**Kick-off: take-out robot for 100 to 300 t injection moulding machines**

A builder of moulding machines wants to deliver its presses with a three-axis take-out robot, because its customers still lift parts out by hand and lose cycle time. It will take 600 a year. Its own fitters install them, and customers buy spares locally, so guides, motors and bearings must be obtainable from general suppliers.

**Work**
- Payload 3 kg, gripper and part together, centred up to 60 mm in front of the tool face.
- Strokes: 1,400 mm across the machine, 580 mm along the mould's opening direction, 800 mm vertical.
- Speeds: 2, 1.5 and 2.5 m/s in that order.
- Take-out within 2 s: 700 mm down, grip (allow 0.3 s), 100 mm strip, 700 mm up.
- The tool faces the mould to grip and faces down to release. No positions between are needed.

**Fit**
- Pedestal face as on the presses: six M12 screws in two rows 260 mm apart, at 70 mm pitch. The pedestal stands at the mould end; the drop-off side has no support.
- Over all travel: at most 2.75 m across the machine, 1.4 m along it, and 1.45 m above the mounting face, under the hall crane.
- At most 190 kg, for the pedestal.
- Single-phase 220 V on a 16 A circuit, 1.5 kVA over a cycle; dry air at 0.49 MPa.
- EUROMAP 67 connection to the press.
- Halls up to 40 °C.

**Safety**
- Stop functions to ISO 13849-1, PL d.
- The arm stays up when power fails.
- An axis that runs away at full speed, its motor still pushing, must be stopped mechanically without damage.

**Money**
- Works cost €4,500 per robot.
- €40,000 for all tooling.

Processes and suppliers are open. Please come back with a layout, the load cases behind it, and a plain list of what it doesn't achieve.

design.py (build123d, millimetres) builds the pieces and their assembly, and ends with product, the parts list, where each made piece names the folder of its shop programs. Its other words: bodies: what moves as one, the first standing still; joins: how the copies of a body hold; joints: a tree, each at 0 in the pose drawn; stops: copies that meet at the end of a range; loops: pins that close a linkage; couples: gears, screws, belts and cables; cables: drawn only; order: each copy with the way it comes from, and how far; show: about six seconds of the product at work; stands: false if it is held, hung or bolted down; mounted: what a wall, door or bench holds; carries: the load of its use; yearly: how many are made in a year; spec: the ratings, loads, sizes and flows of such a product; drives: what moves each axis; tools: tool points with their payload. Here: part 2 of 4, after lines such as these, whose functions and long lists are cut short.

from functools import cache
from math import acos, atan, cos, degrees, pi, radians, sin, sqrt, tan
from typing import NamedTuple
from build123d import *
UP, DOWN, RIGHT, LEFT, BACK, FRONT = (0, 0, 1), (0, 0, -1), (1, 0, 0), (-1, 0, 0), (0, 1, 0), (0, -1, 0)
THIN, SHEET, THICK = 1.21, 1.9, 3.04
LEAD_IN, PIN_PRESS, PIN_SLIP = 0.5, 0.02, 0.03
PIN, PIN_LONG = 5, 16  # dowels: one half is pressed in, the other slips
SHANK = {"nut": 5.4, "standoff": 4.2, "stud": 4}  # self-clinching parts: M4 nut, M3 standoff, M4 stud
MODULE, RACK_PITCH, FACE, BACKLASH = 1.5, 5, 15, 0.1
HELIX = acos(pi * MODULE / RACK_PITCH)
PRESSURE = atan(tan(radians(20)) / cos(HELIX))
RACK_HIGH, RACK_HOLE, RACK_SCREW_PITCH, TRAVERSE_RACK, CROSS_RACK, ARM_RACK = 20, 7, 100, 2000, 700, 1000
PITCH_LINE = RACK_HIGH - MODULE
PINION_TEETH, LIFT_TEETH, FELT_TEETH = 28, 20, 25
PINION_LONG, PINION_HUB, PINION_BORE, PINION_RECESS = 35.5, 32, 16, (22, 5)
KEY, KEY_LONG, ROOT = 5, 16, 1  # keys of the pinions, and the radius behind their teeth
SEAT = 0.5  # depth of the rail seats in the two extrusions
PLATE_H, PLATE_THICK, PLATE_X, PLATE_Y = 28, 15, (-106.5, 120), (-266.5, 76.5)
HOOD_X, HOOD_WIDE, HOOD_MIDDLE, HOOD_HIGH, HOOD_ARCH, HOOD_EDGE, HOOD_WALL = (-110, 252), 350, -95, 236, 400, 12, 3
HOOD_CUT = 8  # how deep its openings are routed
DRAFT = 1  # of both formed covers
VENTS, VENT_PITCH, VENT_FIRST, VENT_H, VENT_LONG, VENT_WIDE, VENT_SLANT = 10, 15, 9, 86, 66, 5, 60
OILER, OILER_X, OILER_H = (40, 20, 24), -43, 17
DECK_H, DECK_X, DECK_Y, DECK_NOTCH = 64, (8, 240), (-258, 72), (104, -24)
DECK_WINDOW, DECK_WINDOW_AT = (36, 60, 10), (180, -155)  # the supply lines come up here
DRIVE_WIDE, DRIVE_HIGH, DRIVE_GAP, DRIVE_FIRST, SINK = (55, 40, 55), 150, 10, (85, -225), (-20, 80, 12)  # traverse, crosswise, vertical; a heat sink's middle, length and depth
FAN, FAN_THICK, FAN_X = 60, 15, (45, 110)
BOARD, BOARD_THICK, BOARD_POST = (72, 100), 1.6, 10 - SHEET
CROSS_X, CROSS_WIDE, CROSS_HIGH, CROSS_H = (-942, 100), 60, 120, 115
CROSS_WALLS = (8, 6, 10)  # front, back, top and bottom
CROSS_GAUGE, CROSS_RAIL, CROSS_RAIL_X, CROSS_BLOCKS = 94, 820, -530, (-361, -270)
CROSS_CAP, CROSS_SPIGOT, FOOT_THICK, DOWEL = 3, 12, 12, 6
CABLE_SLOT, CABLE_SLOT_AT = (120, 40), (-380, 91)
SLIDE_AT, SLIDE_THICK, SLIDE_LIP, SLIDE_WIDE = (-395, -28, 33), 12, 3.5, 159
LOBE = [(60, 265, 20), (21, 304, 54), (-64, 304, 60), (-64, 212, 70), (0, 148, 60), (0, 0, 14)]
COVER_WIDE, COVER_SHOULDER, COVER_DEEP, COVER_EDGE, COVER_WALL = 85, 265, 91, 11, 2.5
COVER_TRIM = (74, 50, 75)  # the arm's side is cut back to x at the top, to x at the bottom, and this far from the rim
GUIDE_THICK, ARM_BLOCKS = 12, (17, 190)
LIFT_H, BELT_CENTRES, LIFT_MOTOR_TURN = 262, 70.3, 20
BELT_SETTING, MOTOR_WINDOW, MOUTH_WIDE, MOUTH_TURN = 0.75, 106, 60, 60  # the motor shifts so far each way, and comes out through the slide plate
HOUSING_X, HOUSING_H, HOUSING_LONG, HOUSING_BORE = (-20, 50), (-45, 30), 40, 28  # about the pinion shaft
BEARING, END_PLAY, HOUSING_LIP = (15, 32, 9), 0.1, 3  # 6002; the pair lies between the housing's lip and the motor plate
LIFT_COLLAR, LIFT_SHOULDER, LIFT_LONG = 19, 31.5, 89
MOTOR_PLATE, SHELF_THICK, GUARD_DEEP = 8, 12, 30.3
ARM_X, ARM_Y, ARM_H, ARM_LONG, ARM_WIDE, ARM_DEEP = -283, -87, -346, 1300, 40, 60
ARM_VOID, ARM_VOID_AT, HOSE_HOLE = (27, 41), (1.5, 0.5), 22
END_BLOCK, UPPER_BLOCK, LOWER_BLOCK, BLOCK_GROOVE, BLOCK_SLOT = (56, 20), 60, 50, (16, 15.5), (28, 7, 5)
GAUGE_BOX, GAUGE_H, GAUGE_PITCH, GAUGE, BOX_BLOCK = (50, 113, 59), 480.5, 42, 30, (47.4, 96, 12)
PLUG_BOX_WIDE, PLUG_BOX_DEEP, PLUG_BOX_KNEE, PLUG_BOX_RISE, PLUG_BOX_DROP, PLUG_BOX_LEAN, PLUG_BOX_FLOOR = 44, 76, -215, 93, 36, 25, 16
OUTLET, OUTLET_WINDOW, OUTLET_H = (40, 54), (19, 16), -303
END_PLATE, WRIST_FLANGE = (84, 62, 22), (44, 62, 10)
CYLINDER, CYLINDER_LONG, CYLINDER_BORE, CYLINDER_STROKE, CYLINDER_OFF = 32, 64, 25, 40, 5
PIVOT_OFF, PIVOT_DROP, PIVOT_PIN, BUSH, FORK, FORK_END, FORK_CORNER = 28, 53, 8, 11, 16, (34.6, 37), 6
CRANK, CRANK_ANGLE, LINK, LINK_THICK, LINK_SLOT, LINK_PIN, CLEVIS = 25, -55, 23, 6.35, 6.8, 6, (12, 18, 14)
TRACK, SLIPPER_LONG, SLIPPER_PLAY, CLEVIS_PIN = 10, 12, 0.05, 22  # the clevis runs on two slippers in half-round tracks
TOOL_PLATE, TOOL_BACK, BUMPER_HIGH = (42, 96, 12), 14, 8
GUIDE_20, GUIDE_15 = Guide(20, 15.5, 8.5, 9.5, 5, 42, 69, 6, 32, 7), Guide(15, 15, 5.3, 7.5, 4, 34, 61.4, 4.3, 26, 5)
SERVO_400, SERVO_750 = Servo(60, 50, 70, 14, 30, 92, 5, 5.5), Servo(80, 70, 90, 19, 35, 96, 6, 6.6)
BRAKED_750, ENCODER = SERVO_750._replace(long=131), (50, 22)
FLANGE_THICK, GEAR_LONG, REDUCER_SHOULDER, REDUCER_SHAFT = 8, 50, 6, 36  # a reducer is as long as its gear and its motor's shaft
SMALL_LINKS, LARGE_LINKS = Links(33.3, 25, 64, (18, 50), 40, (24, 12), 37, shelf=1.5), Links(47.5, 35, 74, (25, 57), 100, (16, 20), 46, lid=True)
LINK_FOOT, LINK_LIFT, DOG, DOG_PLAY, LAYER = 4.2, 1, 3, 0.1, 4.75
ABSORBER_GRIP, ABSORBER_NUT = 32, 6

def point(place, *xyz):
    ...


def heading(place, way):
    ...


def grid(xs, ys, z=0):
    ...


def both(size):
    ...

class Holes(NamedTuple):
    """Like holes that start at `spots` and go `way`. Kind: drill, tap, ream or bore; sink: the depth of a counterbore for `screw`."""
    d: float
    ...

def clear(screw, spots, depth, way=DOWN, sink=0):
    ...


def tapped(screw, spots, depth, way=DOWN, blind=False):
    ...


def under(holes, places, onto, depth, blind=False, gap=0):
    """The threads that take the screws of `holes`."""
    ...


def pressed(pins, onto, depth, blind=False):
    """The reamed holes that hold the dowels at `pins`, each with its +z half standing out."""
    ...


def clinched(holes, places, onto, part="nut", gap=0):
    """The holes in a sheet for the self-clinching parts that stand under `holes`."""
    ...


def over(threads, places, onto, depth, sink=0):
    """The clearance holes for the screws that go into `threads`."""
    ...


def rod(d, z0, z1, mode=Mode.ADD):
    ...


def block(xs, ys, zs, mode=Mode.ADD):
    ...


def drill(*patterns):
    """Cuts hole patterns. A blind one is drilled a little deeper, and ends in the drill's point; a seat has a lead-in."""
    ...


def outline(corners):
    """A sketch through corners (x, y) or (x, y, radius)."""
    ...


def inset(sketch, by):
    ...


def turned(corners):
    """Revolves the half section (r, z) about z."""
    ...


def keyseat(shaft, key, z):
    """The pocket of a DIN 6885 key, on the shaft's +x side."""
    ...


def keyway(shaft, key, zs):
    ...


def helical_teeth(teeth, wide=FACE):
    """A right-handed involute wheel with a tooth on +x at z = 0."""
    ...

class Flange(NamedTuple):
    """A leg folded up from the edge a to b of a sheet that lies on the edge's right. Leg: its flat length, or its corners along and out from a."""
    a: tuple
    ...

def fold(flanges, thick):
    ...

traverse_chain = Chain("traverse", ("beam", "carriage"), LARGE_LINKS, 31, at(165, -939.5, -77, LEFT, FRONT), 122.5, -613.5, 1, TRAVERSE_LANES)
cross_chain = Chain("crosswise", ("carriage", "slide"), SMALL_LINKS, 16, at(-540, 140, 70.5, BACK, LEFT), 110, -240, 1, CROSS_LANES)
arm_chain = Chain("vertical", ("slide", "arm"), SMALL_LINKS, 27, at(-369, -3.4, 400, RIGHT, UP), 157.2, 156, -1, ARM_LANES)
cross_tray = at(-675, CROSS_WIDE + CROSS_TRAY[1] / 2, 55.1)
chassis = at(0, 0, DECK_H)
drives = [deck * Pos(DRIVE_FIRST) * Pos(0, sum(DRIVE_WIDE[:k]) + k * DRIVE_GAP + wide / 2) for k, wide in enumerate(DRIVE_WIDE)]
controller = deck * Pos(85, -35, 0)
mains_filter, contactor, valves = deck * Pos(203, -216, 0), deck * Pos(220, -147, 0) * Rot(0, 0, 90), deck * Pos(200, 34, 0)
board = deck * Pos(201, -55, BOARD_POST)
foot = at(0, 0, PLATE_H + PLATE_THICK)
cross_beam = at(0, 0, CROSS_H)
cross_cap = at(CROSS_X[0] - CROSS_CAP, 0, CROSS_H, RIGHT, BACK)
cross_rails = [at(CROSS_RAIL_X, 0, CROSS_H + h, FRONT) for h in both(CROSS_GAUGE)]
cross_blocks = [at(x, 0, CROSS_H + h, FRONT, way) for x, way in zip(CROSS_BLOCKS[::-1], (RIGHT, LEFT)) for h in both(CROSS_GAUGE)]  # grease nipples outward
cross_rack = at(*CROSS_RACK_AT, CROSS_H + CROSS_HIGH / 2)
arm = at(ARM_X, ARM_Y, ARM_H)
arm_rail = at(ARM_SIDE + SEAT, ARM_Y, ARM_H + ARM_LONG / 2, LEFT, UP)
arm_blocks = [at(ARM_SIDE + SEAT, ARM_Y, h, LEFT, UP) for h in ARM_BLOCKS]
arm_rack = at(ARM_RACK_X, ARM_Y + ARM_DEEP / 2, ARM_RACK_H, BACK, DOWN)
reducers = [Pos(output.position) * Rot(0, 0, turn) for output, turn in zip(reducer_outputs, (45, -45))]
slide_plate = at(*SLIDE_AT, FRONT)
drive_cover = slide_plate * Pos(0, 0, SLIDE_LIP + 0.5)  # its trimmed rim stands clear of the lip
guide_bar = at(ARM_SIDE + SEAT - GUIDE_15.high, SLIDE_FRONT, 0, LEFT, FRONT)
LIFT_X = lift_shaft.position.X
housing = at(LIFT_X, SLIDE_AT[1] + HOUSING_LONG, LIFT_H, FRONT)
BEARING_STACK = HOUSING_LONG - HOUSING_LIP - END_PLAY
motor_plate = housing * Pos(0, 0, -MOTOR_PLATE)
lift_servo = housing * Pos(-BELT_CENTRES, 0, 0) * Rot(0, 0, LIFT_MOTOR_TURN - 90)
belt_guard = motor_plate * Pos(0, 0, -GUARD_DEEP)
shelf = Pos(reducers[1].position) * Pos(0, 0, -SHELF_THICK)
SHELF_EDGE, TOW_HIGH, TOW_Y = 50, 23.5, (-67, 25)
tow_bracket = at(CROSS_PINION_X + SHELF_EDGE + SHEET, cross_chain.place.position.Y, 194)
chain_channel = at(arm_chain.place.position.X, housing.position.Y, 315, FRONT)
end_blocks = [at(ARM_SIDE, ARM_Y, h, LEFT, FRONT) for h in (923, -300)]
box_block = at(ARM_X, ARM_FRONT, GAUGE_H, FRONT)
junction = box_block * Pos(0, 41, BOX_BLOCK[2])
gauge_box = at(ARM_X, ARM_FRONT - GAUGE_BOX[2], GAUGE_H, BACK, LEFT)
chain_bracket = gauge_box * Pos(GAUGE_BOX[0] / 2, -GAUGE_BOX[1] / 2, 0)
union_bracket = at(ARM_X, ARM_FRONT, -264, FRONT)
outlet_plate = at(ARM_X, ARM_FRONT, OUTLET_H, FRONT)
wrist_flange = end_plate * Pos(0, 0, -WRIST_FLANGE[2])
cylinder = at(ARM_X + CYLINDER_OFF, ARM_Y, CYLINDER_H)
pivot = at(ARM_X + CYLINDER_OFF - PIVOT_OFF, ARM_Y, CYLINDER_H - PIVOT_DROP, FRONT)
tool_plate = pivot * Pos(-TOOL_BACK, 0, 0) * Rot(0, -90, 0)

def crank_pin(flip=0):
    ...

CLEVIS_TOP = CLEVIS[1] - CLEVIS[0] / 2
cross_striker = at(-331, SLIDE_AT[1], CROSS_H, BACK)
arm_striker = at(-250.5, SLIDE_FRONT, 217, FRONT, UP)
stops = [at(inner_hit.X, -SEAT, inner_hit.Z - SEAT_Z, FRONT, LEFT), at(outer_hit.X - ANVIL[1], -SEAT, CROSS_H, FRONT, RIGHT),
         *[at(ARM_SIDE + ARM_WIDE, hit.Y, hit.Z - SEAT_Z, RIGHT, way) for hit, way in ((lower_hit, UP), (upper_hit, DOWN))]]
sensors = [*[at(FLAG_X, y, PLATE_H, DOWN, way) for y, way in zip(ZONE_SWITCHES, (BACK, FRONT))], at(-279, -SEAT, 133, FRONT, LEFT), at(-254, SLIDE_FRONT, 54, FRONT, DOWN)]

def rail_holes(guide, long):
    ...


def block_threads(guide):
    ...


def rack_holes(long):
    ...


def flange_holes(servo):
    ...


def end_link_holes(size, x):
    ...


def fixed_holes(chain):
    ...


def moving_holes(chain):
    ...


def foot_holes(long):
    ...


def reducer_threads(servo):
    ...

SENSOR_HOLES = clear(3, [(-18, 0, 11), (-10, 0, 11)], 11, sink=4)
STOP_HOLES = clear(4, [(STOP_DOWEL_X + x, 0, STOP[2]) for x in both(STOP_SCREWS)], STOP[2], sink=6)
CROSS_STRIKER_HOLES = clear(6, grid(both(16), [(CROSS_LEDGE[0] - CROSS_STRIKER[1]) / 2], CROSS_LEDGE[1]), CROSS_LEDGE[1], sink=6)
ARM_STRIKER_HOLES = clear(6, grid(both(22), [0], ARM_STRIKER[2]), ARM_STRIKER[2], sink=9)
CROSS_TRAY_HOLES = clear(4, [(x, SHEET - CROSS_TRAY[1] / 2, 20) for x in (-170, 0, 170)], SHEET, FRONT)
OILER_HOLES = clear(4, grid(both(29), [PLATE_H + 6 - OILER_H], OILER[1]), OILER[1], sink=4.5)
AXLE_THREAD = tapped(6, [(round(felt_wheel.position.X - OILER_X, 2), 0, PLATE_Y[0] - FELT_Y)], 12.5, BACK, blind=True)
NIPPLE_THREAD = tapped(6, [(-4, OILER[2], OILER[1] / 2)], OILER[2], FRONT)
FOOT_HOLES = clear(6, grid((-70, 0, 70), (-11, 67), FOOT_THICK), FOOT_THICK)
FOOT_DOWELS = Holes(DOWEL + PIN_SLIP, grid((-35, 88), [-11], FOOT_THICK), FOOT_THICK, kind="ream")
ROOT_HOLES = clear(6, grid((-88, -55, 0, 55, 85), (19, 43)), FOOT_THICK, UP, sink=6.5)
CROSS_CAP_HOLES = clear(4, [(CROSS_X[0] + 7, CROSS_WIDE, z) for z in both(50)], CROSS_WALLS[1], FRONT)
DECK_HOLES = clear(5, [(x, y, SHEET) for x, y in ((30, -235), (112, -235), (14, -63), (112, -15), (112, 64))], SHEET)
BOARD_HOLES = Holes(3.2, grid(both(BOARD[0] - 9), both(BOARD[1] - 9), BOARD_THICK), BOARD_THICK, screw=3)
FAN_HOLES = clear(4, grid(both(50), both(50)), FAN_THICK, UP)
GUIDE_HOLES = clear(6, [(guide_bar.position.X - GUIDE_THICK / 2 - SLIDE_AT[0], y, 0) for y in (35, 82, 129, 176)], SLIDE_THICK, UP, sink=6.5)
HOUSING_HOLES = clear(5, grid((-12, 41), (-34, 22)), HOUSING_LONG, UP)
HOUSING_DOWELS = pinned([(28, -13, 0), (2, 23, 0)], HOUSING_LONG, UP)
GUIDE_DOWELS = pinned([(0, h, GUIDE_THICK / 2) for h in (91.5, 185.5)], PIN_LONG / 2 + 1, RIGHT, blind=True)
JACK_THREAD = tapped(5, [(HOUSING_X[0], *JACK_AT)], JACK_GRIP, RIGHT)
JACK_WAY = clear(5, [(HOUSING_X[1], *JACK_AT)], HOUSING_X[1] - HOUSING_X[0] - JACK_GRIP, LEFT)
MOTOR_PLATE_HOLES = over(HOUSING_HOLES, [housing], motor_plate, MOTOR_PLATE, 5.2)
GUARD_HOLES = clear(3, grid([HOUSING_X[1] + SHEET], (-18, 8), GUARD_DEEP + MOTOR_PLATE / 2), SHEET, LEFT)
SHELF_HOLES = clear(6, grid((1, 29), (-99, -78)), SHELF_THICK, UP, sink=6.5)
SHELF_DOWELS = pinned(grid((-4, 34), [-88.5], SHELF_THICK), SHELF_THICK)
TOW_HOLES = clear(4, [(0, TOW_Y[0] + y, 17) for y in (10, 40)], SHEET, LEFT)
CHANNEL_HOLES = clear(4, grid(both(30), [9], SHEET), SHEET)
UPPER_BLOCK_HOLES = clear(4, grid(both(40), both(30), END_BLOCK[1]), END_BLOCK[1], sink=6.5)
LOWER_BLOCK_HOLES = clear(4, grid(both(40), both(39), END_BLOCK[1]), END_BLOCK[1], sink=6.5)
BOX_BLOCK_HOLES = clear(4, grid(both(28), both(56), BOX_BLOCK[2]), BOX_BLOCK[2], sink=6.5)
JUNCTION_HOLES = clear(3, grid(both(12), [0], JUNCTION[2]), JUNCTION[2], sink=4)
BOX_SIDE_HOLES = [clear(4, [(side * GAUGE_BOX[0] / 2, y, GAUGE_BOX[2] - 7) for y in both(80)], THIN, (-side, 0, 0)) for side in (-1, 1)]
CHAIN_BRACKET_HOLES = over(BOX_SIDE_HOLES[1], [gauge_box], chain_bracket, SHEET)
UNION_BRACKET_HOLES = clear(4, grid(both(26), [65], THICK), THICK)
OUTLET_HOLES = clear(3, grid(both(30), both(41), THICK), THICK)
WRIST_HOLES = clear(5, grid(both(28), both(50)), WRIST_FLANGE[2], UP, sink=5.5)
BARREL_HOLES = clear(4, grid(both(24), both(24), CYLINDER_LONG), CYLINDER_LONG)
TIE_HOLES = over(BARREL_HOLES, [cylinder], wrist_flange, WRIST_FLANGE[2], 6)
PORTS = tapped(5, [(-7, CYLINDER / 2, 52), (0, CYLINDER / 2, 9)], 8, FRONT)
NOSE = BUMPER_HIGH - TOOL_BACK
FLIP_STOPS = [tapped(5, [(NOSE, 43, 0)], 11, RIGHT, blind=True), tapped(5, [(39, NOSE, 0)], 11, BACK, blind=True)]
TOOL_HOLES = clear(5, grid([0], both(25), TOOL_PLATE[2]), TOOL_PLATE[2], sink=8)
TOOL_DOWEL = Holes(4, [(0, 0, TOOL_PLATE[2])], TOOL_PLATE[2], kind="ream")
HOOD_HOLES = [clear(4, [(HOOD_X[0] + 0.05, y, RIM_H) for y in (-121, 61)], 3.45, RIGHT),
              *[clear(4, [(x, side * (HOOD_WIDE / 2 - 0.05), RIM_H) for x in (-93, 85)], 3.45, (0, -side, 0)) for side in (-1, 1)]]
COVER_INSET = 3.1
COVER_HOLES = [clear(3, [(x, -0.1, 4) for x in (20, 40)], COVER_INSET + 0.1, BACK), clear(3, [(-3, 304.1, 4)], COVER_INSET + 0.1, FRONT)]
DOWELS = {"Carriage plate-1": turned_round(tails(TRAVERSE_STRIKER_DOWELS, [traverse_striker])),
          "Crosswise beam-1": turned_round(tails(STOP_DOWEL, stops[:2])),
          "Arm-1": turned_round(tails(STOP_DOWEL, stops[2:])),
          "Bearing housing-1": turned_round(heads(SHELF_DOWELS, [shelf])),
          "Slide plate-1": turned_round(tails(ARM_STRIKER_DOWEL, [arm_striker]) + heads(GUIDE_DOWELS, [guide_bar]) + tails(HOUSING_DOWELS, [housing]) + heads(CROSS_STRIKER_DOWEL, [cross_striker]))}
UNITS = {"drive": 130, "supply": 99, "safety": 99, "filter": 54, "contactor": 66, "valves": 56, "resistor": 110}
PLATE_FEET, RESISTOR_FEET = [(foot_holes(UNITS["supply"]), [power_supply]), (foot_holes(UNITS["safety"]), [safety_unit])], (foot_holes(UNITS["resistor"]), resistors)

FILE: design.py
@cache
def hood_form(wall=0, skirt=0):
    """The hood as a solid, `wall` inside its skin: an S-shaped brow, an arched back and rounded side edges."""
    (x0, x1), lean = HOOD_X, tan(radians(DRAFT))
    arch = lambda x: (x, HOOD_HIGH - HOOD_ARCH + sqrt(HOOD_ARCH ** 2 - x ** 2))
    low, half = -60, HOOD_WIDE / 2 - wall
    brow = [(x0 + 164 * lean, 164, 50), (-69, 205, 45), (-59, HOOD_HIGH, 17)]
    eave = arch(x1 - 148 * lean)
    with BuildSketch() as side:
        with BuildLine():
            Polyline(arch(0), *[corner[:2] for corner in brow[::-1]], (x0 + low * lean, low), (x1 - low * lean, low), eave)
            ThreePointArc(eave, arch(x1 / 2), arch(0))
        make_face()
        for x, y, radius in [*brow, (*eave, 25)]:
            fillet(side.vertices().sort_by_distance((x, y, 0))[0], radius)
    with BuildPart() as form:
        extrude(Plane.XZ * inset(side.sketch, wall), HOOD_WIDE, both=True)
        ends = [(half + skirt * lean, -skirt), (half - 300 * lean, 300), (300 * lean - half, 300), (-half - skirt * lean, -skirt)]
        extrude(Plane.YZ * outline(ends), 2 * x1, both=True, mode=Mode.INTERSECT)
        sides = [face for face in form.faces() if abs(face.normal_at().Y) > 0.99]
        fillet([edge for face in sides for edge in face.edges() if edge.center().Z > 1 - skirt], HOOD_EDGE - wall)
    return form.part


def hood_openings():
    """For the front and the two sides: the plane outside that wall, and what is routed through it."""
    notch = lambda a, b, high: outline([(a, -8), (b, -8), (b, high, 3), (a, high, 3)])
    with BuildSketch() as vents:
        with Locations(*[(VENT_FIRST + k * VENT_PITCH, VENT_H) for k in range(VENTS)]):
            SlotOverall(VENT_LONG, VENT_WIDE, rotation=VENT_SLANT)
    chain_x = traverse_chain.place.position.X
    near = [vents.sketch, notch(*[OILER_X + x for x in both(OILER[0] + 3)], 15), notch(*[chain_x + x for x in both(LARGE_LINKS.wide + 4)], 39)]
    far = [vents.sketch]
    front = [notch(-3 - HOOD_MIDDLE, CROSS_WIDE + 2 - HOOD_MIDDLE, CROSS_H + CROSS_HIGH / 2 + 2 - PLATE_H)]
    return [(Plane.XZ.offset(HOOD_WIDE / 2), near), (Plane.XZ.offset(-HOOD_WIDE / 2), far), (Plane.YZ.offset(HOOD_X[0]), front)]


@cache
def make_hood():
    skin, room, openings = hood_form(), hood_form(HOOD_WALL, 1), hood_openings()
    with BuildPart() as shell:
        add(skin)
        add(room, mode=Mode.SUBTRACT)
        for plane, sketches in openings:
            for sketch in sketches:
                extrude(plane * sketch, HOOD_CUT, both=True, mode=Mode.SUBTRACT)
        drill(*HOOD_HOLES)
    return shell.part


@cache
def make_oiler_block():
    """Carries the felt wheel that oils the rack; oil runs from the nipple straight down onto the felt."""
    wide, deep, high = OILER
    with BuildPart() as holder:
        extrude(outline([(-wide / 2, 0), (wide / 2, 0), (wide / 2, high, 6), (-wide / 2, high, 6)]), deep)
        drill(OILER_HOLES, AXLE_THREAD, NIPPLE_THREAD)
    return holder.part


@cache
def make_pinion():
    with BuildPart() as pinion:
        helical_teeth(PINION_TEETH)
        turned([(0, 0), (PINION_HUB / 2 + 2, 0), (PINION_HUB / 2 + 2, FACE), (PINION_HUB / 2, FACE, ROOT), (PINION_HUB / 2, PINION_LONG - 1), (PINION_HUB / 2 - 1, PINION_LONG), (0, PINION_LONG)])
        rod(PINION_BORE, 0, PINION_LONG, Mode.SUBTRACT)
        chamfer(pinion.edges().group_by(Axis.Z)[-1].sort_by(SortBy.RADIUS)[0], 0.5)
        rod(PINION_RECESS[0], 0, PINION_RECESS[1], Mode.SUBTRACT)
        keyway(PINION_BORE, KEY, (0, PINION_LONG))
    return pinion.part


# The control gear on its chassis
UNIT_FEET = [(foot_holes(UNITS["drive"]), [*drives, controller]), (foot_holes(UNITS["filter"]), [mains_filter]), (foot_holes(UNITS["contactor"]), [contactor]), (foot_holes(UNITS["valves"]), [valves])]
DECK_WIDE = DECK_X[1] - DECK_X[0]
CHASSIS_FLANGES = [Flange((DECK_X[1], DECK_Y[0]), (DECK_X[0], DECK_Y[0]), [(DECK_WIDE, 82, 5), (94, 82, 5), (70, 18, 5), (0, 18, 3)]),
                   Flange((DECK_X[1], DECK_Y[1]), (DECK_X[1], DECK_Y[0]), 14)]
fans = [chassis * Location(Plane((x, DECK_Y[0] - SHEET, 50), RIGHT, BACK)) for x in FAN_X]  # they blow out of the near vents, and draw air up through the drives' heat sinks
BOARD_POST_HOLES, GRILLE_HOLES = clinched(BOARD_HOLES, [board], chassis, "standoff", BOARD_POST), over(FAN_HOLES, fans, chassis, SHEET)
EARTH_NUT = Holes(SHANK["nut"], [(170, -116, SHEET)], SHEET)
CHASSIS_NUTS = [clinched(*moving_holes(traverse_chain), chassis), *[clinched(holes, places, chassis) for holes, places in UNIT_FEET], EARTH_NUT]


@cache
def make_chassis():
    (x0, x1), (y0, y1), (xn, yn) = DECK_X, DECK_Y, DECK_NOTCH
    with BuildPart() as sheet:
        extrude(outline([(x0, y0), (x1, y0), (x1, y1), (xn, y1, 4), (xn, yn, 2), (x0, yn, 4)]), SHEET)
        fold(CHASSIS_FLANGES, SHEET)
        with BuildSketch(), Locations(DECK_WINDOW_AT):
            RectangleRounded(*DECK_WINDOW)
        extrude(amount=SHEET, mode=Mode.SUBTRACT)
        with BuildSketch(), Locations(*[tuple(point(chassis.inverse() * drive, SINK[0], (SINK[2] - wide - DRIVE_GAP / 2) / 2, 0))[:2] for drive, wide in zip(drives, DRIVE_WIDE)]):
            RectangleRounded(SINK[1], SINK[2] + DRIVE_GAP / 2, 3)
        extrude(amount=SHEET, mode=Mode.SUBTRACT)
        with BuildSketch(*[Plane(chassis.inverse() * fan) for fan in fans]):  # the fans' grilles
            for x in range(-24, 25, 8):
                with Locations((x, 0)):
                    SlotOverall(round(2 * sqrt(28 ** 2 - x ** 2)), 5.5, rotation=90)
        extrude(amount=-SHEET, mode=Mode.SUBTRACT)
        drill(DECK_HOLES, GRILLE_HOLES, BOARD_POST_HOLES, *CHASSIS_NUTS)
    return sheet.part


# ---------------------------------------------------------------- crosswise beam

@cache
def make_beam_foot():
    with BuildPart() as plate:
        extrude(outline([(HOOD_X[0], 0, 2), (-94, 0, 9), (-94, -22, 5), (CROSS_X[1], -22, 5), (CROSS_X[1], 74, 5), (-90, 74, 4), (-90, CROSS_WIDE, 9), (HOOD_X[0], CROSS_WIDE, 2)]), FOOT_THICK)
        drill(FOOT_HOLES, FOOT_DOWELS, ROOT_HOLES)
    return plate.part


def cross_void(play=0):
    front, back, top = CROSS_WALLS
    with BuildSketch() as void, Locations(((CROSS_WIDE + front - back) / 2, 0)):
        RectangleRounded(CROSS_WIDE - front - back - 2 * play, CROSS_HIGH - 2 * top - 2 * play, 5)
    return void.sketch


def cross_skin():
    return outline([(y, z, 2) for y, z in ((-SEAT, -CROSS_HIGH / 2), (CROSS_WIDE, -CROSS_HIGH / 2), (CROSS_WIDE, CROSS_HIGH / 2), (-SEAT, CROSS_HIGH / 2))])


CROSS_LEAD_X = -238  # the home switch's lead goes in here
CROSS_EARTH = tapped(4, [(CROSS_X[1] - 14, CROSS_WIDE / 2, CROSS_HIGH / 2)], CROSS_WALLS[2])  # beside the braking resistors
CROSSWISE_BEAM_HOLES = [
    under(rail_holes(GUIDE_15, CROSS_RAIL), cross_rails, cross_beam, 7.5, blind=True),
    under(STOP_HOLES, stops[:2], cross_beam, CROSS_WALLS[0] + SEAT),
    pressed(DOWELS["Crosswise beam-1"], cross_beam, CROSS_WALLS[0] + SEAT),
    under(SENSOR_HOLES, sensors[2:3], cross_beam, CROSS_WALLS[0] + SEAT),
    Holes(12, [(CROSS_LEAD_X, -SEAT, 20)], CROSS_WALLS[0] + SEAT, BACK),
    under(*RESISTOR_FEET, cross_beam, CROSS_WALLS[2] + 0.1), CROSS_EARTH,
    under(CROSS_TRAY_HOLES, [cross_tray], cross_beam, CROSS_WALLS[1]), CROSS_CAP_HOLES,
    under(rack_holes(CROSS_RACK), [cross_rack], cross_beam, CROSS_WALLS[2] + 0.1),
    under(ROOT_HOLES, [foot], cross_beam, CROSS_WALLS[2])]


def cable_slot():
    with BuildSketch(Plane.XZ.offset(-CROSS_WIDE)) as slot, Locations((CABLE_SLOT_AT[0], CABLE_SLOT_AT[1] - CROSS_H)):
        RectangleRounded(*CABLE_SLOT, 12)
    return slot.sketch


@cache
def make_crosswise_beam():
    start, long = Plane.YZ.offset(CROSS_X[0]), CROSS_X[1] - CROSS_X[0]
    with BuildPart() as profile:
        extrude(start * cross_skin(), long)
        extrude(start * cross_void(), long, mode=Mode.SUBTRACT)
        with Locations(*[(0, 0, z) for z in both(CROSS_GAUGE)]):
            block(CROSS_X, (-SEAT, 0), both(GUIDE_15.rail_wide + 1), Mode.SUBTRACT)
        extrude(cable_slot(), CROSS_WALLS[1], mode=Mode.SUBTRACT)
        drill(*CROSSWISE_BEAM_HOLES)
    return profile.part


CAP_PLAY = 0.2
CROSS_CAP_THREADS = under(CROSS_CAP_HOLES, [cross_beam], cross_cap, 8, blind=True, gap=CAP_PLAY)


@cache
def make_crosswise_cap():
    with BuildPart() as cap:
        extrude(cross_skin(), CROSS_CAP)
        extrude(cross_void(CAP_PLAY), CROSS_CAP + CROSS_SPIGOT)
        drill(CROSS_CAP_THREADS)
    return cap.part


# ---------------------------------------------------------------- crosswise carriage and vertical drive

def lobed(wide):
    return outline([(wide, 0, 14), (wide, COVER_SHOULDER, 14), *LOBE])


SLIDE_WINDOWS = [Holes(d, [(LIFT_X - SLIDE_AT[0] - x, LIFT_H - SLIDE_AT[2], SLIDE_THICK)], SLIDE_THICK) for d, x in ((HOUSING_BORE, 0), (MOTOR_WINDOW, BELT_CENTRES))]
SLIDE_BLOCK_HOLES = over(block_threads(GUIDE_15), cross_blocks, slide_plate, SLIDE_THICK, 4.5)
SLIDE_PLATE_HOLES = [
    *SLIDE_WINDOWS, SLIDE_BLOCK_HOLES, GUIDE_HOLES,
    under(HOUSING_HOLES, [housing], slide_plate, SLIDE_THICK),
    under(CROSS_STRIKER_HOLES, [cross_striker], slide_plate, SLIDE_THICK),
    under(ARM_STRIKER_HOLES, [arm_striker], slide_plate, SLIDE_THICK),
    *[pressed(pins, slide_plate, SLIDE_THICK) for pins in (DOWELS["Slide plate-1"][:3], DOWELS["Slide plate-1"][3:])],
    under(SENSOR_HOLES, sensors[3:], slide_plate, 7, blind=True),
    *[under(holes, [drive_cover], slide_plate, 7, blind=True) for holes in COVER_HOLES]]


def motor_mouth():
    """Opens the motor's window where it would leave a sliver; the motor's warm air rises through it."""
    with BuildSketch() as mouth, Locations(Pos(SLIDE_WINDOWS[1].spots[0][:2]) * Rot(0, 0, MOUTH_TURN) * Pos(MOTOR_WINDOW / 2, 0)):
        RectangleRounded(MOUTH_WIDE, MOUTH_WIDE, 11)
    return mouth.sketch


@cache
def make_slide_plate():
    with BuildPart() as plate:
        extrude(lobed(SLIDE_WIDE), SLIDE_LIP)
        extrude(inset(lobed(SLIDE_WIDE), COVER_INSET), SLIDE_THICK, dir=UP)  # the cover slips over this step
        drill(*SLIDE_PLATE_HOLES)
        extrude(motor_mouth(), SLIDE_THICK, mode=Mode.SUBTRACT)
    return plate.part


@cache
def cover_form(wall=0, skirt=0):
    """The drive cover as a solid, `wall` inside its skin."""
    sections = [Pos(0, 0, z) * inset(lobed(COVER_WIDE), wall + z * tan(radians(DRAFT))) for z in (-skirt, COVER_DEEP - wall)]
    with BuildPart() as form:
        loft(sections, ruled=True)
        fillet(form.faces().sort_by(Axis.Z)[-1].edges(), COVER_EDGE - wall)
    return form.part


@cache
def make_drive_cover():
    skin, room, (top, bottom, deep) = cover_form(), cover_form(COVER_WALL, 1), COVER_TRIM
    with BuildPart() as shell:
        add(skin)
        add(room, mode=Mode.SUBTRACT)
        block((top, 2 * COVER_WIDE), (-5, COVER_SHOULDER + 5), (-1, deep), Mode.SUBTRACT)
        block((bottom, 2 * COVER_WIDE), (-5, 10), (-1, deep), Mode.SUBTRACT)
        drill(*COVER_HOLES)
    return shell.part


GUIDE_BLOCK_HOLES = over(block_threads(GUIDE_15), arm_blocks, guide_bar, GUIDE_THICK, 4.5)
GUIDE_BAR_HOLES = [GUIDE_BLOCK_HOLES, GUIDE_DOWELS, under(GUIDE_HOLES, [slide_plate], guide_bar, 12, blind=True)]


@cache
def make_guide_bar():
    with BuildPart() as guide:
        extrude(outline([(28.5, -14, 2), (65.5, -14, 2), (65.5, 222, 2), (0, 222), (0, 38), (28.5, 38, 18)]), GUIDE_THICK)
        drill(*GUIDE_BAR_HOLES)
    return guide.part


BEARING_HOUSING_HOLES = [
    Holes(BEARING[1], [(0, 0, 0)], HOUSING_LONG - HOUSING_LIP, UP, "bore"), Holes(HOUSING_BORE, [(0, 0, HOUSING_LONG)], HOUSING_LIP + 1),
    HOUSING_HOLES, HOUSING_DOWELS, JACK_WAY, JACK_THREAD,
    under(SHELF_HOLES, [shelf], housing, 12, blind=True), pressed(DOWELS["Bearing housing-1"], housing, PIN_LONG / 2 + 1, blind=True)]


@cache
def make_bearing_housing():
    with BuildPart() as body:
        with BuildSketch(), Locations((sum(HOUSING_X) / 2, sum(HOUSING_H) / 2)):
            RectangleRounded(HOUSING_X[1] - HOUSING_X[0], HOUSING_H[1] - HOUSING_H[0], 4)
        extrude(amount=HOUSING_LONG)
        drill(*BEARING_HOUSING_HOLES)
    return body.part


LIFT_KEY_AT = LIFT_LONG - 10.5
LIFT_THREAD = tapped(5, [(0, 0, LIFT_LONG)], 11, blind=True)


@cache
def make_pinion_shaft():
    journal = BEARING[0] / 2
    with BuildPart() as shaft:
        helical_teeth(LIFT_TEETH)
        turned([(0, 0), (LIFT_COLLAR / 2 + 2, 0), (LIFT_COLLAR / 2 + 2, FACE), (LIFT_COLLAR / 2, FACE, ROOT), (LIFT_COLLAR / 2, LIFT_SHOULDER),
                (journal, LIFT_SHOULDER), (journal, LIFT_LONG - 0.5), (journal - 0.5, LIFT_LONG), (0, LIFT_LONG)])
        keyseat(BEARING[0], KEY, LIFT_KEY_AT)
        drill(LIFT_THREAD)
    return shaft.part


INNER_SPACER, OUTER_SPACER, SPACER_LONG = (15.5, 20), (HOUSING_BORE, BEARING[1] - 0.2), BEARING_STACK - 2 * BEARING[2]


@cache
def make_inner_spacer():
    with BuildPart() as sleeve:
        rod(INNER_SPACER[1], 0, SPACER_LONG)
        rod(INNER_SPACER[0], 0, SPACER_LONG, Mode.SUBTRACT)
    return sleeve.part


@cache
def make_outer_spacer():
    with BuildPart() as sleeve:
        rod(OUTER_SPACER[1], 0, SPACER_LONG)
        rod(OUTER_SPACER[0], 0, SPACER_LONG, Mode.SUBTRACT)
    return sleeve.part


MOTOR_PLATE_CUTS = [
    MOTOR_PLATE_HOLES, Holes(HOUSING_BORE, [(0, 0, MOTOR_PLATE)], MOTOR_PLATE),
    under(flange_holes(SERVO_750), [lift_servo], motor_plate, MOTOR_PLATE),
    under(CHANNEL_HOLES, [chain_channel], motor_plate, MOTOR_PLATE),
    under(GUARD_HOLES, [belt_guard], motor_plate, 8, blind=True)]


def pilot_slot():
    """Guides the motor's pilot as the jack screw tensions the belt."""
    with BuildSketch() as slot, Locations((-BELT_CENTRES, 0)):
        SlotCenterToCenter(2 * BELT_SETTING, SERVO_750.pilot + 0.1)
    return slot.sketch


@cache
def make_motor_plate():
    right, top = HOUSING_X[1], HOUSING_H[1]
    with BuildPart() as plate:
        extrude(outline([(right, -43, 4), (right, top, 4), (-26, top, 10), (-44, 70, 6), (-90, 70, 6), (-94, 36, 10), (-121, 24, 8), (-95, -51, 8), (-72, -43, 20)]), MOTOR_PLATE)
        extrude(pilot_slot(), MOTOR_PLATE, mode=Mode.SUBTRACT)
        drill(*MOTOR_PLATE_CUTS)
    return plate.part


GUARD_LEG = GUARD_DEEP - 2 * SHEET  # two flanges stand on the motor plate
GUARD_FLANGES = [Flange((-92, -18), (-92, 20), GUARD_LEG), Flange((-86, 24), (22, 42), GUARD_LEG),
                 Flange((HOUSING_X[1] - SHEET, 20), (HOUSING_X[1] - SHEET, -30), GUARD_LEG + MOTOR_PLATE + 2.5)]


@cache
def make_belt_guard():
    with BuildPart() as guard:
        extrude(outline([(-40, -30, 20), *[end for flange in GUARD_FLANGES[::-1] for end in (flange.b, flange.a)]]), SHEET)
        fold(GUARD_FLANGES, SHEET)
        drill(GUARD_HOLES)
    return guard.part


SHELF_EARTH = tapped(4, [(28, 35, SHELF_THICK)], SHELF_THICK)
SHELF_CUTS = [SHELF_HOLES, SHELF_DOWELS, SHELF_EARTH, Holes(SERVO_400.pilot, [(0, 0, SHELF_THICK)], SHELF_THICK, kind="bore"),
              under(flange_holes(SERVO_400), reducers[1:], shelf, SHELF_THICK), under(TOW_HOLES, [tow_bracket], shelf, 8, blind=True)]


@cache
def make_reducer_shelf():
    with BuildPart() as plate:
        extrude(outline([(-19, -108, 3), (SHELF_EDGE, -108, 3), (SHELF_EDGE, 43, 4), (-4, 43, 8), (-47, 0, 8), (-19, -28, 12)]), SHELF_THICK)
        drill(*SHELF_CUTS)
    return plate.part


TOW_FLANGES = [Flange((-2 * SHEET, TOW_Y[1]), (-2 * SHEET, TOW_Y[0]), TOW_HIGH - 2 * SHEET)]
TOW_NUTS = [clinched(*moving_holes(cross_chain), tow_bracket)]


@cache
def make_tow_bracket():
    with BuildPart() as bracket:
        extrude(outline([(-32, -TOW_Y[1], 3), (-12, TOW_Y[0], 3), TOW_FLANGES[0].b, TOW_FLANGES[0].a, (-32, TOW_Y[1], 3)]), SHEET)
        fold(TOW_FLANGES, SHEET)
        drill(TOW_HOLES, *TOW_NUTS)
    return bracket.part


CHANNEL_HALF, CHANNEL_LONG, CHANNEL_LEG = 31.7, 128, 35
CHANNEL_GATE = 50  # the hoses come in under the right flange
CHANNEL_FLANGES = [Flange((-CHANNEL_HALF, 0), (-CHANNEL_HALF, CHANNEL_LONG), CHANNEL_LEG),
                   Flange((CHANNEL_HALF, CHANNEL_LONG), (CHANNEL_HALF, CHANNEL_GATE), [(CHANNEL_LONG - CHANNEL_GATE, CHANNEL_LEG), (0, CHANNEL_LEG, 12)])]
CHANNEL_NUTS = [clinched(*fixed_holes(arm_chain), chain_channel)]


@cache
def make_chain_channel():
    half, relief = CHANNEL_HALF, CHANNEL_HALF - SHEET
    with BuildPart() as trough:
        extrude(outline([(-half, 0), (relief, 0), (relief, CHANNEL_GATE), (half, CHANNEL_GATE), (half, CHANNEL_LONG), (-half, CHANNEL_LONG)]), SHEET)
        fold(CHANNEL_FLANGES, SHEET)
        drill(CHANNEL_HOLES, *CHANNEL_NUTS)
    return trough.part


# ---------------------------------------------------------------- arm

HOSE_WAYS = (GAUGE_H, -165, OUTLET_H)
ARM_HOLES = [
    under(rail_holes(GUIDE_15, ARM_LONG), [arm_rail], arm, 7.5),
    under(UPPER_BLOCK_HOLES, end_blocks[:1], arm, 8, blind=True),
    under(LOWER_BLOCK_HOLES, end_blocks[1:], arm, 8, blind=True),
    under(rack_holes(ARM_RACK), [arm_rack], arm, 9.3),
    under(STOP_HOLES, stops[2:], arm, 9.5, blind=True),
    pressed(DOWELS["Arm-1"], arm, PIN_LONG / 2 + 1, blind=True),
    under(BOX_BLOCK_HOLES, [box_block], arm, 8, blind=True),
    under(UNION_BRACKET_HOLES, [union_bracket], arm, 7.5, blind=True),
    under(OUTLET_HOLES, [outlet_plate], arm, 6, blind=True),
    Holes(HOSE_HOLE, [(0, -ARM_DEEP / 2, h - ARM_H) for h in HOSE_WAYS], 14, BACK),
    under(WRIST_HOLES, [wrist_flange], arm, 10, blind=True, gap=END_PLATE[2])]


def arm_section():
    with BuildSketch() as section:
        RectangleRounded(ARM_WIDE, ARM_DEEP, 3)
        with Locations(ARM_VOID_AT):
            RectangleRounded(*ARM_VOID, 6, mode=Mode.SUBTRACT)
        with Locations((0, -ARM_DEEP / 2)):
            RectangleRounded(11, 11, 1.5, mode=Mode.SUBTRACT)
    return section.sketch


@cache
def make_arm():
    with BuildPart() as profile:
        extrude(arm_section(), ARM_LONG)
        block((-ARM_WIDE / 2, SEAT - ARM_WIDE / 2), both(GUIDE_15.rail_wide + 1), (0, ARM_LONG), Mode.SUBTRACT)
        drill(*ARM_HOLES)
    return profile.part

def end_block(long, holes):
    """Bridges the rail, so that the arm can't leave its guide blocks."""
    with BuildSketch() as face:
        RectangleRounded(END_BLOCK[0], long, 2)
    extrude(face.sketch, END_BLOCK[1])
    block(both(BLOCK_GROOVE[0]), both(long), (0, BLOCK_GROOVE[1]), Mode.SUBTRACT)
    drill(holes)


@cache
def make_upper_end_block():
    with BuildPart() as catch:
        end_block(UPPER_BLOCK, UPPER_BLOCK_HOLES)
    return catch.part


def block_slots():
    with BuildSketch(Plane.XY.offset(END_BLOCK[1])) as slots, Locations(*grid(both(40), [0])):
        SlotOverall(*BLOCK_SLOT[:2], rotation=90)
    return slots.sketch


@cache
def make_lower_end_block():
    with BuildPart() as catch:
        end_block(LOWER_BLOCK, LOWER_BLOCK_HOLES)
        extrude(block_slots(), -BLOCK_SLOT[2], mode=Mode.SUBTRACT)
    return catch.part


BOX_BLOCK_PLAY = (GAUGE_BOX[0] - BOX_BLOCK[0]) / 2 - THIN
BOX_BLOCK_CUTS = [BOX_BLOCK_HOLES, under(JUNCTION_HOLES, [junction], box_block, 7, blind=True),
                  *[under(holes, [gauge_box], box_block, 10, blind=True, gap=BOX_BLOCK_PLAY) for holes in BOX_SIDE_HOLES]]


def hose_slot():
    with BuildSketch() as slot:
        SlotOverall(50, 28, rotation=90)
    return slot.sketch


@cache
def make_box_block():
    with BuildPart() as pad:
        with BuildSketch():
            RectangleRounded(*BOX_BLOCK[:2], 2)
        extrude(amount=BOX_BLOCK[2])
        extrude(hose_slot(), BOX_BLOCK[2], mode=Mode.SUBTRACT)
        drill(*BOX_BLOCK_CUTS)
    return pad.part


def gauge_box_flanges():
    wide, high, deep = GAUGE_BOX
    brow = 6
    x, y, side, end = wide / 2 - 2 * THIN, high / 2 - brow - THIN, deep - 2 * THIN - 0.5, deep - brow - THIN - 0.5
    cheek = [(2 * y + brow, 0, 4), (2 * y + brow, side), (-brow, side), (-brow, 0, 4)]
    return [Flange((-x, y), (x, y), end, radius=brow), Flange((x, -y), (-x, -y), end, radius=brow), Flange((x, y), (x, -y), cheek), Flange((-x, -y), (-x, y), cheek)]


HOSE_WINDOW, HOSE_WINDOW_DEEP = (46, 24, 10), 34  # from the chain bracket into the instrument box


@cache
def make_instrument_box():
    flanges = gauge_box_flanges()
    with BuildPart() as box:
        with BuildSketch():
            Rectangle(*[2 * size for size in flanges[0].b])
            with Locations(*grid([0], both(GAUGE_PITCH))):
                Rectangle(GAUGE + 0.2, GAUGE + 0.2, mode=Mode.SUBTRACT)
        extrude(amount=THIN)
        fold(flanges, THIN)
        with BuildSketch(Plane.YZ), Locations((0, HOSE_WINDOW_DEEP)):
            RectangleRounded(*HOSE_WINDOW)
        extrude(amount=GAUGE_BOX[0], mode=Mode.SUBTRACT)
        drill(*BOX_SIDE_HOLES)
    return box.part


BRACKET_WIDE, BRACKET_HIGH, BRACKET_KNEE = 92.5, 162, 52
CHAIN_BRACKET_FLANGES = [Flange((2 * SHEET, 0), (2 * SHEET, GAUGE_BOX[1]), GAUGE_BOX[2] - 2 * SHEET - 1), Flange((BRACKET_WIDE, BRACKET_HIGH), (BRACKET_WIDE, BRACKET_KNEE), 26)]
CHAIN_STUDS = clinched(*moving_holes(arm_chain), chain_bracket, "stud")


@cache
def make_chain_bracket():
    inner, outer = CHAIN_BRACKET_FLANGES
    with BuildPart() as bracket:
        extrude(outline([inner.a, (57, 0, 3), (BRACKET_WIDE - SHEET, BRACKET_KNEE), outer.b, outer.a, (28, BRACKET_HIGH, 2), (28, GAUGE_BOX[1], 2), inner.b]), SHEET)
        fold(CHAIN_BRACKET_FLANGES, SHEET)
        with BuildSketch(Plane.YZ), Locations((GAUGE_BOX[1] / 2, HOSE_WINDOW_DEEP)):
            RectangleRounded(*HOSE_WINDOW)
        extrude(amount=SHEET, mode=Mode.SUBTRACT)
        drill(CHAIN_BRACKET_HOLES, CHAIN_STUDS)
    return bracket.part


UNION_WIDE, CHEEK_DEEP, ROOF_BACK = PLUG_BOX_WIDE - 2 * THIN, PLUG_BOX_DEEP - 0.5, PLUG_BOX_RISE * tan(radians(PLUG_BOX_LEAN))


def plug_box_flanges():
    """Roof and apron of the connector box fold from its sloping front."""
    lean, bend = radians(PLUG_BOX_LEAN), 2 * THIN
    low, high = bend * tan(lean / 2), bend * tan((pi / 2 - lean) / 2)
    x, y = UNION_WIDE / 2, PLUG_BOX_RISE / cos(lean) - high
    return [Flange((-x, y), (x, y), CHEEK_DEEP - ROOF_BACK - high, 90 - PLUG_BOX_LEAN), Flange((x, low), (-x, low), PLUG_BOX_DROP - low, PLUG_BOX_LEAN)]


@cache
def make_connector_box():
    flanges = plug_box_flanges()
    with BuildPart() as box:
        extrude(outline([flanges[1].b, flanges[1].a, flanges[0].b, flanges[0].a]), THIN)
        fold(flanges, THIN)
        drill(Holes(10, grid(both(26), [17.9], THIN), THIN))  # the key reaches the box's screws through these
    return box.part


@cache
def make_box_cheek():
    floor = -PLUG_BOX_DROP - CHEEK_DEEP * tan(radians(PLUG_BOX_FLOOR))
    with BuildPart() as cheek:
        extrude(outline([(0, 0, 2 * THIN), (0, -PLUG_BOX_DROP), (CHEEK_DEEP, floor), (CHEEK_DEEP, PLUG_BOX_RISE), (ROOF_BACK, PLUG_BOX_RISE, 2 * THIN)]), THIN)
    return cheek.part


UNION_FLANGES = [Flange((UNION_WIDE / 2, 0), (-UNION_WIDE / 2, 0), 68, 90 + PLUG_BOX_FLOOR)]
union_floor = Location(UNION_FLANGES[0].plane(THICK))
# The floor serves as the fittings' nut; they go in with thread lock
UNION_THREADS = [tapped(d, [tuple(point(union_floor, UNION_WIDE / 2 + x, y, 0)) for x in both(20)], THICK, tuple(heading(union_floor, UP)))._replace(fine=1)
                 for d, y in ((12, 56), (10, 36), (10, 16))]  # vacuum, grippers, sensors


@cache
def make_union_bracket():
    with BuildPart() as bracket:
        extrude(outline([UNION_FLANGES[0].b, UNION_FLANGES[0].a, (UNION_WIDE / 2, 74), (-UNION_WIDE / 2, 74)]), THICK)
        fold(UNION_FLANGES, THICK)
        drill(UNION_BRACKET_HOLES, *UNION_THREADS)
    return bracket.part


@cache
def make_outlet_plate():
    with BuildPart() as plate:
        with BuildSketch():
            RectangleRounded(*OUTLET, 4)
            RectangleRounded(*OUTLET_WINDOW, 3, mode=Mode.SUBTRACT)
        extrude(amount=THICK)
        drill(OUTLET_HOLES)
    return plate.part


# ---------------------------------------------------------------- wrist

def reed_ways(thick):
    """For the reed switches' leads, over the cylinder's two grooves"""
    return Holes(4.5, [(CYLINDER_OFF, -CYLINDER / 2, thick), (CYLINDER_OFF - CYLINDER / 2, 0, thick)], thick)


END_PLATE_HOLES = [clear(5, [(x, y, END_PLATE[2]) for x, y, _ in WRIST_HOLES.spots], END_PLATE[2]), Holes(18, [(1, 17, END_PLATE[2])], END_PLATE[2]), reed_ways(END_PLATE[2])]
FLANGE_WAYS = Holes(5.5, [(CYLINDER_OFF + x, CYLINDER / 2 + 6, WRIST_FLANGE[2]) for x, _, _ in PORTS.spots], WRIST_FLANGE[2])  # for the cylinder's hoses
WRIST_FLANGE_HOLES = [WRIST_HOLES, TIE_HOLES, FLANGE_WAYS, reed_ways(WRIST_FLANGE[2])]


@cache
def make_end_plate():
    with BuildPart() as plate:
        with BuildSketch():
            RectangleRounded(*END_PLATE[:2], 10)
        extrude(amount=END_PLATE[2])
        drill(*END_PLATE_HOLES)
    return plate.part


@cache
def make_wrist_flange():
    with BuildPart() as plate:
        with BuildSketch(), Locations(((WRIST_FLANGE[0] - ARM_WIDE) / 2, 0)):
            RectangleRounded(*WRIST_FLANGE[:2], 4)
        extrude(amount=WRIST_FLANGE[2])
        drill(*WRIST_FLANGE_HOLES)
    return plate.part


TRACKS = Holes(TRACK, [(PIVOT_OFF, NOSE, z) for z in both(FORK)], PIVOT_DROP - NOSE, BACK, "ream")  # reamed before the fork is slotted
WRIST_BODY_HOLES = [Holes(BUSH, [(0, 0, CYLINDER / 2)], CYLINDER, kind="ream"), Holes(19.5, [(PIVOT_OFF, PIVOT_DROP, 0)], 22, FRONT),
                    under(BARREL_HOLES, [cylinder], pivot, 8.5, blind=True), *FLIP_STOPS, TRACKS]


def fork_slot():
    with BuildSketch(Plane.YZ.offset(FORK_END[0])) as slot:
        RectangleRounded(2 * FORK_END[1], FORK, FORK_CORNER)
    return slot.sketch


@cache
def make_wrist_body():
    back = PIVOT_OFF + CYLINDER / 2
    with BuildPart() as fork:
        extrude(outline([(back, PIVOT_DROP), (NOSE, PIVOT_DROP, 4), (NOSE, 35, 2), (-3, 25, 12), (-10, 10, 10), (-10, -10, 9), (9, -10, 10), (19, NOSE, 12), (back, NOSE)]), CYLINDER / 2, both=True)
        extrude(fork_slot(), -2 * back, mode=Mode.SUBTRACT)
        drill(*WRIST_BODY_HOLES)
    return fork.part


BUSH_LONG, BUSH_BORE, BUSH_PRESS = (CYLINDER - FORK) / 2, PIVOT_PIN + 0.08, 0.04  # the bore closes by 0.02 when it is pressed in


@cache
def make_pivot_bush():
    outside = (BUSH + BUSH_PRESS) / 2
    with BuildPart() as bush:
        turned([(BUSH_BORE / 2, 0), (outside, 0), (outside, BUSH_LONG - 0.8), (outside - 0.3, BUSH_LONG), (BUSH_BORE / 2, BUSH_LONG)])
    return bush.part


BRACKET_THICK, CRANK_SLOT_X = FORK - 0.3, 6.5
FLIP_BRACKET_HOLES = [Holes(PIVOT_PIN - PIN_PRESS, [(0, 0, BRACKET_THICK / 2)], BRACKET_THICK, kind="ream"),
                      Holes(LINK_PIN - PIN_PRESS, [(*crank_pin(), BRACKET_THICK / 2)], BRACKET_THICK, kind="ream"),
                      under(TOOL_HOLES, [tool_plate], pivot, 9.5, blind=True)]


@cache
def make_flip_bracket():
    with BuildPart() as lever:
        extrude(outline([(-TOOL_BACK, -19), (4, -19, 10), (10.5, -26, 6), (20, -26, 5.5), (20, -15, 6), (2, 19, 4), (-TOOL_BACK, 19)]), BRACKET_THICK / 2, both=True)
        block((CRANK_SLOT_X, 2 * CRANK), both(3 * CRANK), both(LINK_SLOT), Mode.SUBTRACT)
        drill(*FLIP_BRACKET_HOLES)
    return lever.part


LINK_HOLES = Holes(LINK_PIN + PIN_SLIP, grid((0, LINK), [0], LINK_THICK), LINK_THICK, kind="ream")


@cache
def make_flip_link():
    with BuildPart() as link:
        with BuildSketch(), Locations((LINK / 2, 0)):
            SlotCenterToCenter(LINK, 11)
        extrude(amount=LINK_THICK)
        drill(LINK_HOLES)
    return link.part


CLEVIS_THROAT = 6
CLEVIS_HOLES = [Holes(LINK_PIN - PIN_PRESS, [(0, 0, CLEVIS[2] / 2)], CLEVIS[2], kind="ream"), tapped(6, [(0, CLEVIS_TOP, 0)], CLEVIS_TOP - CLEVIS_THROAT, FRONT)]


@cache
def make_rod_clevis():
    half = CLEVIS[0] / 2
    with BuildPart() as fork:
        extrude(outline([(-half, -half, 5), (half, -half, 5), (half, CLEVIS_TOP), (-half, CLEVIS_TOP)]), CLEVIS[2] / 2, both=True)
        block(both(CLEVIS[0]), (-half, CLEVIS_THROAT), both(LINK_SLOT), Mode.SUBTRACT)
        drill(*CLEVIS_HOLES)
    return fork.part


SLIPPER_FLAT = (CLEVIS[2] - FORK) / 2 + SLIPPER_PLAY
SLIPPER_HOLE = Holes(LINK_PIN + PIN_SLIP, [(0, SLIPPER_FLAT, 0)], TRACK / 2 - SLIPPER_FLAT, BACK, "ream")


@cache
def make_slipper():
    """Takes the link's side thrust off the piston rod, both ways."""
    with BuildPart() as shoe:
        rod(TRACK - 2 * SLIPPER_PLAY, *both(SLIPPER_LONG))
        block(both(TRACK), (-TRACK, SLIPPER_FLAT), both(SLIPPER_LONG), Mode.SUBTRACT)
        drill(SLIPPER_HOLE)
    return shoe.part


TOOL_THREADS = tapped(5, grid(both(31), (*both(35), *both(60)), TOOL_PLATE[2]), TOOL_PLATE[2])  # for the suction frame


@cache
def make_tool_plate():
    with BuildPart() as plate:
        with BuildSketch():
            RectangleRounded(*TOOL_PLATE[:2], 12)
        extrude(amount=TOOL_PLATE[2])
        drill(TOOL_HOLES, TOOL_DOWEL, TOOL_THREADS)
    return plate.part


# ---------------------------------------------------------------- bought: guides, racks and chains

def rail_section(guide, play=0):
    half, top = guide.rail_wide / 2 + play, guide.rail_high + play
    side = [(half, 0), (half, 5 + play), (half - 2, 7 + play), (half - 2, 9 - play), (half, 11 - play), (half, top - 1), (half - 1, top)]
    return Plane.YZ * outline([*side, *[(-y, z) for y, z in side[::-1]]])


@cache
def make_rail(guide, long):
    with BuildPart() as rail:
        extrude(rail_section(guide), long / 2, both=True)
        holes = rail_holes(guide, long)._replace(sink=0)
        drill(holes, holes._replace(d=guide.sink_wide, depth=guide.sink))
    return rail.part


@cache
def make_guide_block(guide):
    with BuildPart() as runner:
        block(both(guide.block_long - 21), both(guide.block_wide), (guide.skirt, guide.high))
        block(both(guide.block_long), both(guide.block_wide - 1), (guide.skirt, guide.high - 1))  # end caps and wipers
        with Locations(Plane((guide.block_long / 2, 0, guide.high - 6), z_dir=RIGHT)):
            rod(5, 0, 5)  # grease nipple
        extrude(rail_section(guide, 0.03), guide.block_long, both=True, mode=Mode.SUBTRACT)
        drill(block_threads(guide))
    return runner.part


@cache
def make_rack(long):
    root, slope = PITCH_LINE - 1.25 * MODULE, tan(PRESSURE)
    foot, top = RACK_PITCH / 4 - 1.25 * MODULE * slope, RACK_PITCH / 4 + MODULE * slope
    teeth = [(x + dx, y) for x in range(0, long, RACK_PITCH) for dx, y in ((foot, root), (top, RACK_HIGH), (RACK_PITCH - top, RACK_HIGH), (RACK_PITCH - foot, root))]
    with BuildPart() as rack:
        extrude(outline([(0, root), (0, 0), (long, 0), (long, root), *teeth[::-1]]), FACE / cos(HELIX), dir=(sin(HELIX), 0, cos(HELIX)))
        drill(rack_holes(long))
    return rack.part


@cache
def make_felt_wheel():
    with BuildPart() as wheel:
        helical_teeth(FELT_TEETH)
        rod(8.1, 0, FACE, Mode.SUBTRACT)
        rod(14, 0, 5.3, Mode.SUBTRACT)
    return wheel.part


@cache
def make_chain_link(size, kind="link"):
    """Pins and stop dogs on the inner cheeks at x = 0, eyes and stop slots in the outer cheeks at the other end. The dogs lock the chain straight, so that it carries its own free run.
    An end link has a foot in place of one of the two."""
    long, r = size.pitch if kind == "link" else size.end, size.high / 2
    inner, outer = size.room[1] / 2, size.wide / 2
    middle, pegged, eyed, dogs = (inner + outer) / 2, kind != "fixed", kind != "moving", 0.68 * r
    with BuildPart() as link:
        for z0, z1, at_pin, at_eye in ((inner, middle - 0.1, True, False), (middle - 0.1, middle + 0.1, False, False), (middle + 0.1, outer, False, True)):
            with BuildSketch(Plane.XY.offset(z0)):
                x0, x1 = 0.82 * r * (pegged and not at_pin), long - 0.82 * r * (eyed and not at_eye)
                with Locations(((x0 + x1) / 2, 0)):
                    Rectangle(x1 - x0, size.high)
                for x, jointed, own in ((0, pegged, at_pin), (long, eyed, at_eye)):
                    if jointed:
                        with Locations((x, 0)):
                            Circle(r if own else r + 0.3, mode=Mode.ADD if own else Mode.SUBTRACT)
            extrude(amount=z1 - z0)
        if pegged:
            rod(8, inner, outer - 0.5)
            with Locations((dogs, 0)):
                rod(DOG, inner, middle + 1.8)
        if eyed:
            with Locations((long, 0)):
                rod(8.2, middle, outer, Mode.SUBTRACT)
            with BuildSketch(Plane((long, 0, middle))):
                slack = degrees(DOG_PLAY / dogs)
                SlotArc(Edge.make_circle(dogs, start_angle=slack, end_angle=size.swing - slack), DOG + 2 * DOG_PLAY)
            extrude(amount=2, mode=Mode.SUBTRACT)
        if kind == "link":
            for side in (-1, 1):
                block((0.31 * long, 0.69 * long), (side * size.room[0] / 2, side * r), (0, inner))
            if size.shelf:
                block((0.4 * long, 0.6 * long), both(size.shelf), (0, inner))
            if size.lid:
                block((1, long - 1), (-r, 2 - r), (0, inner - 0.2))
        else:
            block((r + 3, long) if pegged else (0, long - r - 3), (-r - LINK_LIFT, LINK_FOOT - r - LINK_LIFT), (0, outer))
        mirror(about=Plane.XY)
        if kind != "link":
            drill(end_link_holes(size, long - size.screws[1] if pegged else size.screws[1]))
    return link.part


@cache
def make_cable_clamp(size, lanes):
    """Clips over the cheeks of an end link. Its slit rubber block stands on the link's foot, and has a cell for each line, 0.3 under that line's diameter."""
    r = size.high / 2
    with BuildPart() as clip:
        block(both(7), both(size.wide + 2.4), (r - 8, r + 1.5))
        block(both(7), both(size.wide), (r - 8, r), Mode.SUBTRACT)
        block(both(7), both(size.room[1]), (LINK_FOOT - LINK_LIFT - r, r))
        for d, y, z in lanes:
            with Locations(Plane((0, -z, y), z_dir=RIGHT)):
                rod(d - 0.3, *both(7), Mode.SUBTRACT)
    return clip.part


@cache
def make_absorber(size, nut_at):
    """The front of its body is at z = 0."""
    with BuildPart() as absorber:
        rod(size.thread, -size.body, 0)
        rod(0.3 * size.thread, 0, size.stroke)
        rod(size.cap[0], size.stroke, size.reach)
        with BuildSketch(Plane.XY.offset(-nut_at)):
            RegularPolygon(size.nut / 2, 6, major_radius=False)
        extrude(amount=-ABSORBER_NUT)
    return absorber.part


# ---------------------------------------------------------------- bought: drives

def flange_corner(size):
    return size * 2 / 3 - (size > 60)


def square_flange(size, turn=0):
    with BuildSketch() as flange:
        Rectangle(size, size, rotation=turn)
        Circle(flange_corner(size), mode=Mode.INTERSECT)
    return flange.sketch


PLUGS = (18, 31)  # a servo's power and encoder sockets, behind its flange


@cache
def make_servo_case(servo):
    with BuildPart() as case:
        extrude(square_flange(servo.flange), FLANGE_THICK)
        with BuildSketch():
            RegularPolygon(servo.flange / 2, 8, major_radius=False, rotation=22.5)
        extrude(amount=servo.long - ENCODER[1])
        turned([(0, -3), (servo.pilot / 2 - 0.5, -3), (servo.pilot / 2 - 0.02, -2.5), (servo.pilot / 2 - 0.02, 0), (0, 0)])
        turned([(0, 0), (ENCODER[0] / 2, 0), (ENCODER[0] / 2, servo.long - 3), (ENCODER[0] / 2 - 3, servo.long), (0, servo.long)])
        for z in PLUGS:
            block((0, servo.flange / 2 + 9), both(16), (z - 5, z + 5))
        rod(servo.shaft + 0.1, -3, servo.long - 10, Mode.SUBTRACT)
        rod(0.56 * servo.flange + 1, 13, 57, Mode.SUBTRACT)
        drill(flange_holes(servo))
    return case.part


@cache
def make_servo_rotor(servo):
    with BuildPart() as rotor:
        rod(servo.shaft, -servo.shaft_long, servo.long - 10.1)
        chamfer(rotor.edges().sort_by(Axis.Z)[0], 0.5)
        rod(0.56 * servo.flange, 13.1, 56.9)
        keyseat(servo.shaft, servo.key, 12 - servo.shaft_long)
    return rotor.part


@cache
def make_reducer_case(servo):
    size, pilot, long = SERVO_400.flange, SERVO_400.pilot, GEAR_LONG + servo.shaft_long
    with BuildPart() as case:
        extrude(square_flange(size), FLANGE_THICK)
        turned([(0, -3), (pilot / 2 - 0.5, -3), (pilot / 2 - 0.02, -2.5), (pilot / 2 - 0.02, 0), (size / 2 - 0.5, 0), (size / 2 - 0.5, 56), (0, 56)])
        extrude(Pos(0, 0, 56) * square_flange(servo.flange, 45), long - 56)  # the motor adapter is clocked 45 degrees, and the large one fluted, so that a key reaches the flange screws
        with PolarLocations(SERVO_400.circle / 2, 4, 45):
            block((-4.75, 10), both(9.5), (56, long), Mode.SUBTRACT)
        rod(20.1, -3, 46, Mode.SUBTRACT)
        rod(44, 20, 46, Mode.SUBTRACT)
        rod(32.1, 46, long, Mode.SUBTRACT)
        rod(servo.pilot, long - 4, long, Mode.SUBTRACT)
        drill(flange_holes(SERVO_400), reducer_threads(servo))
    return case.part
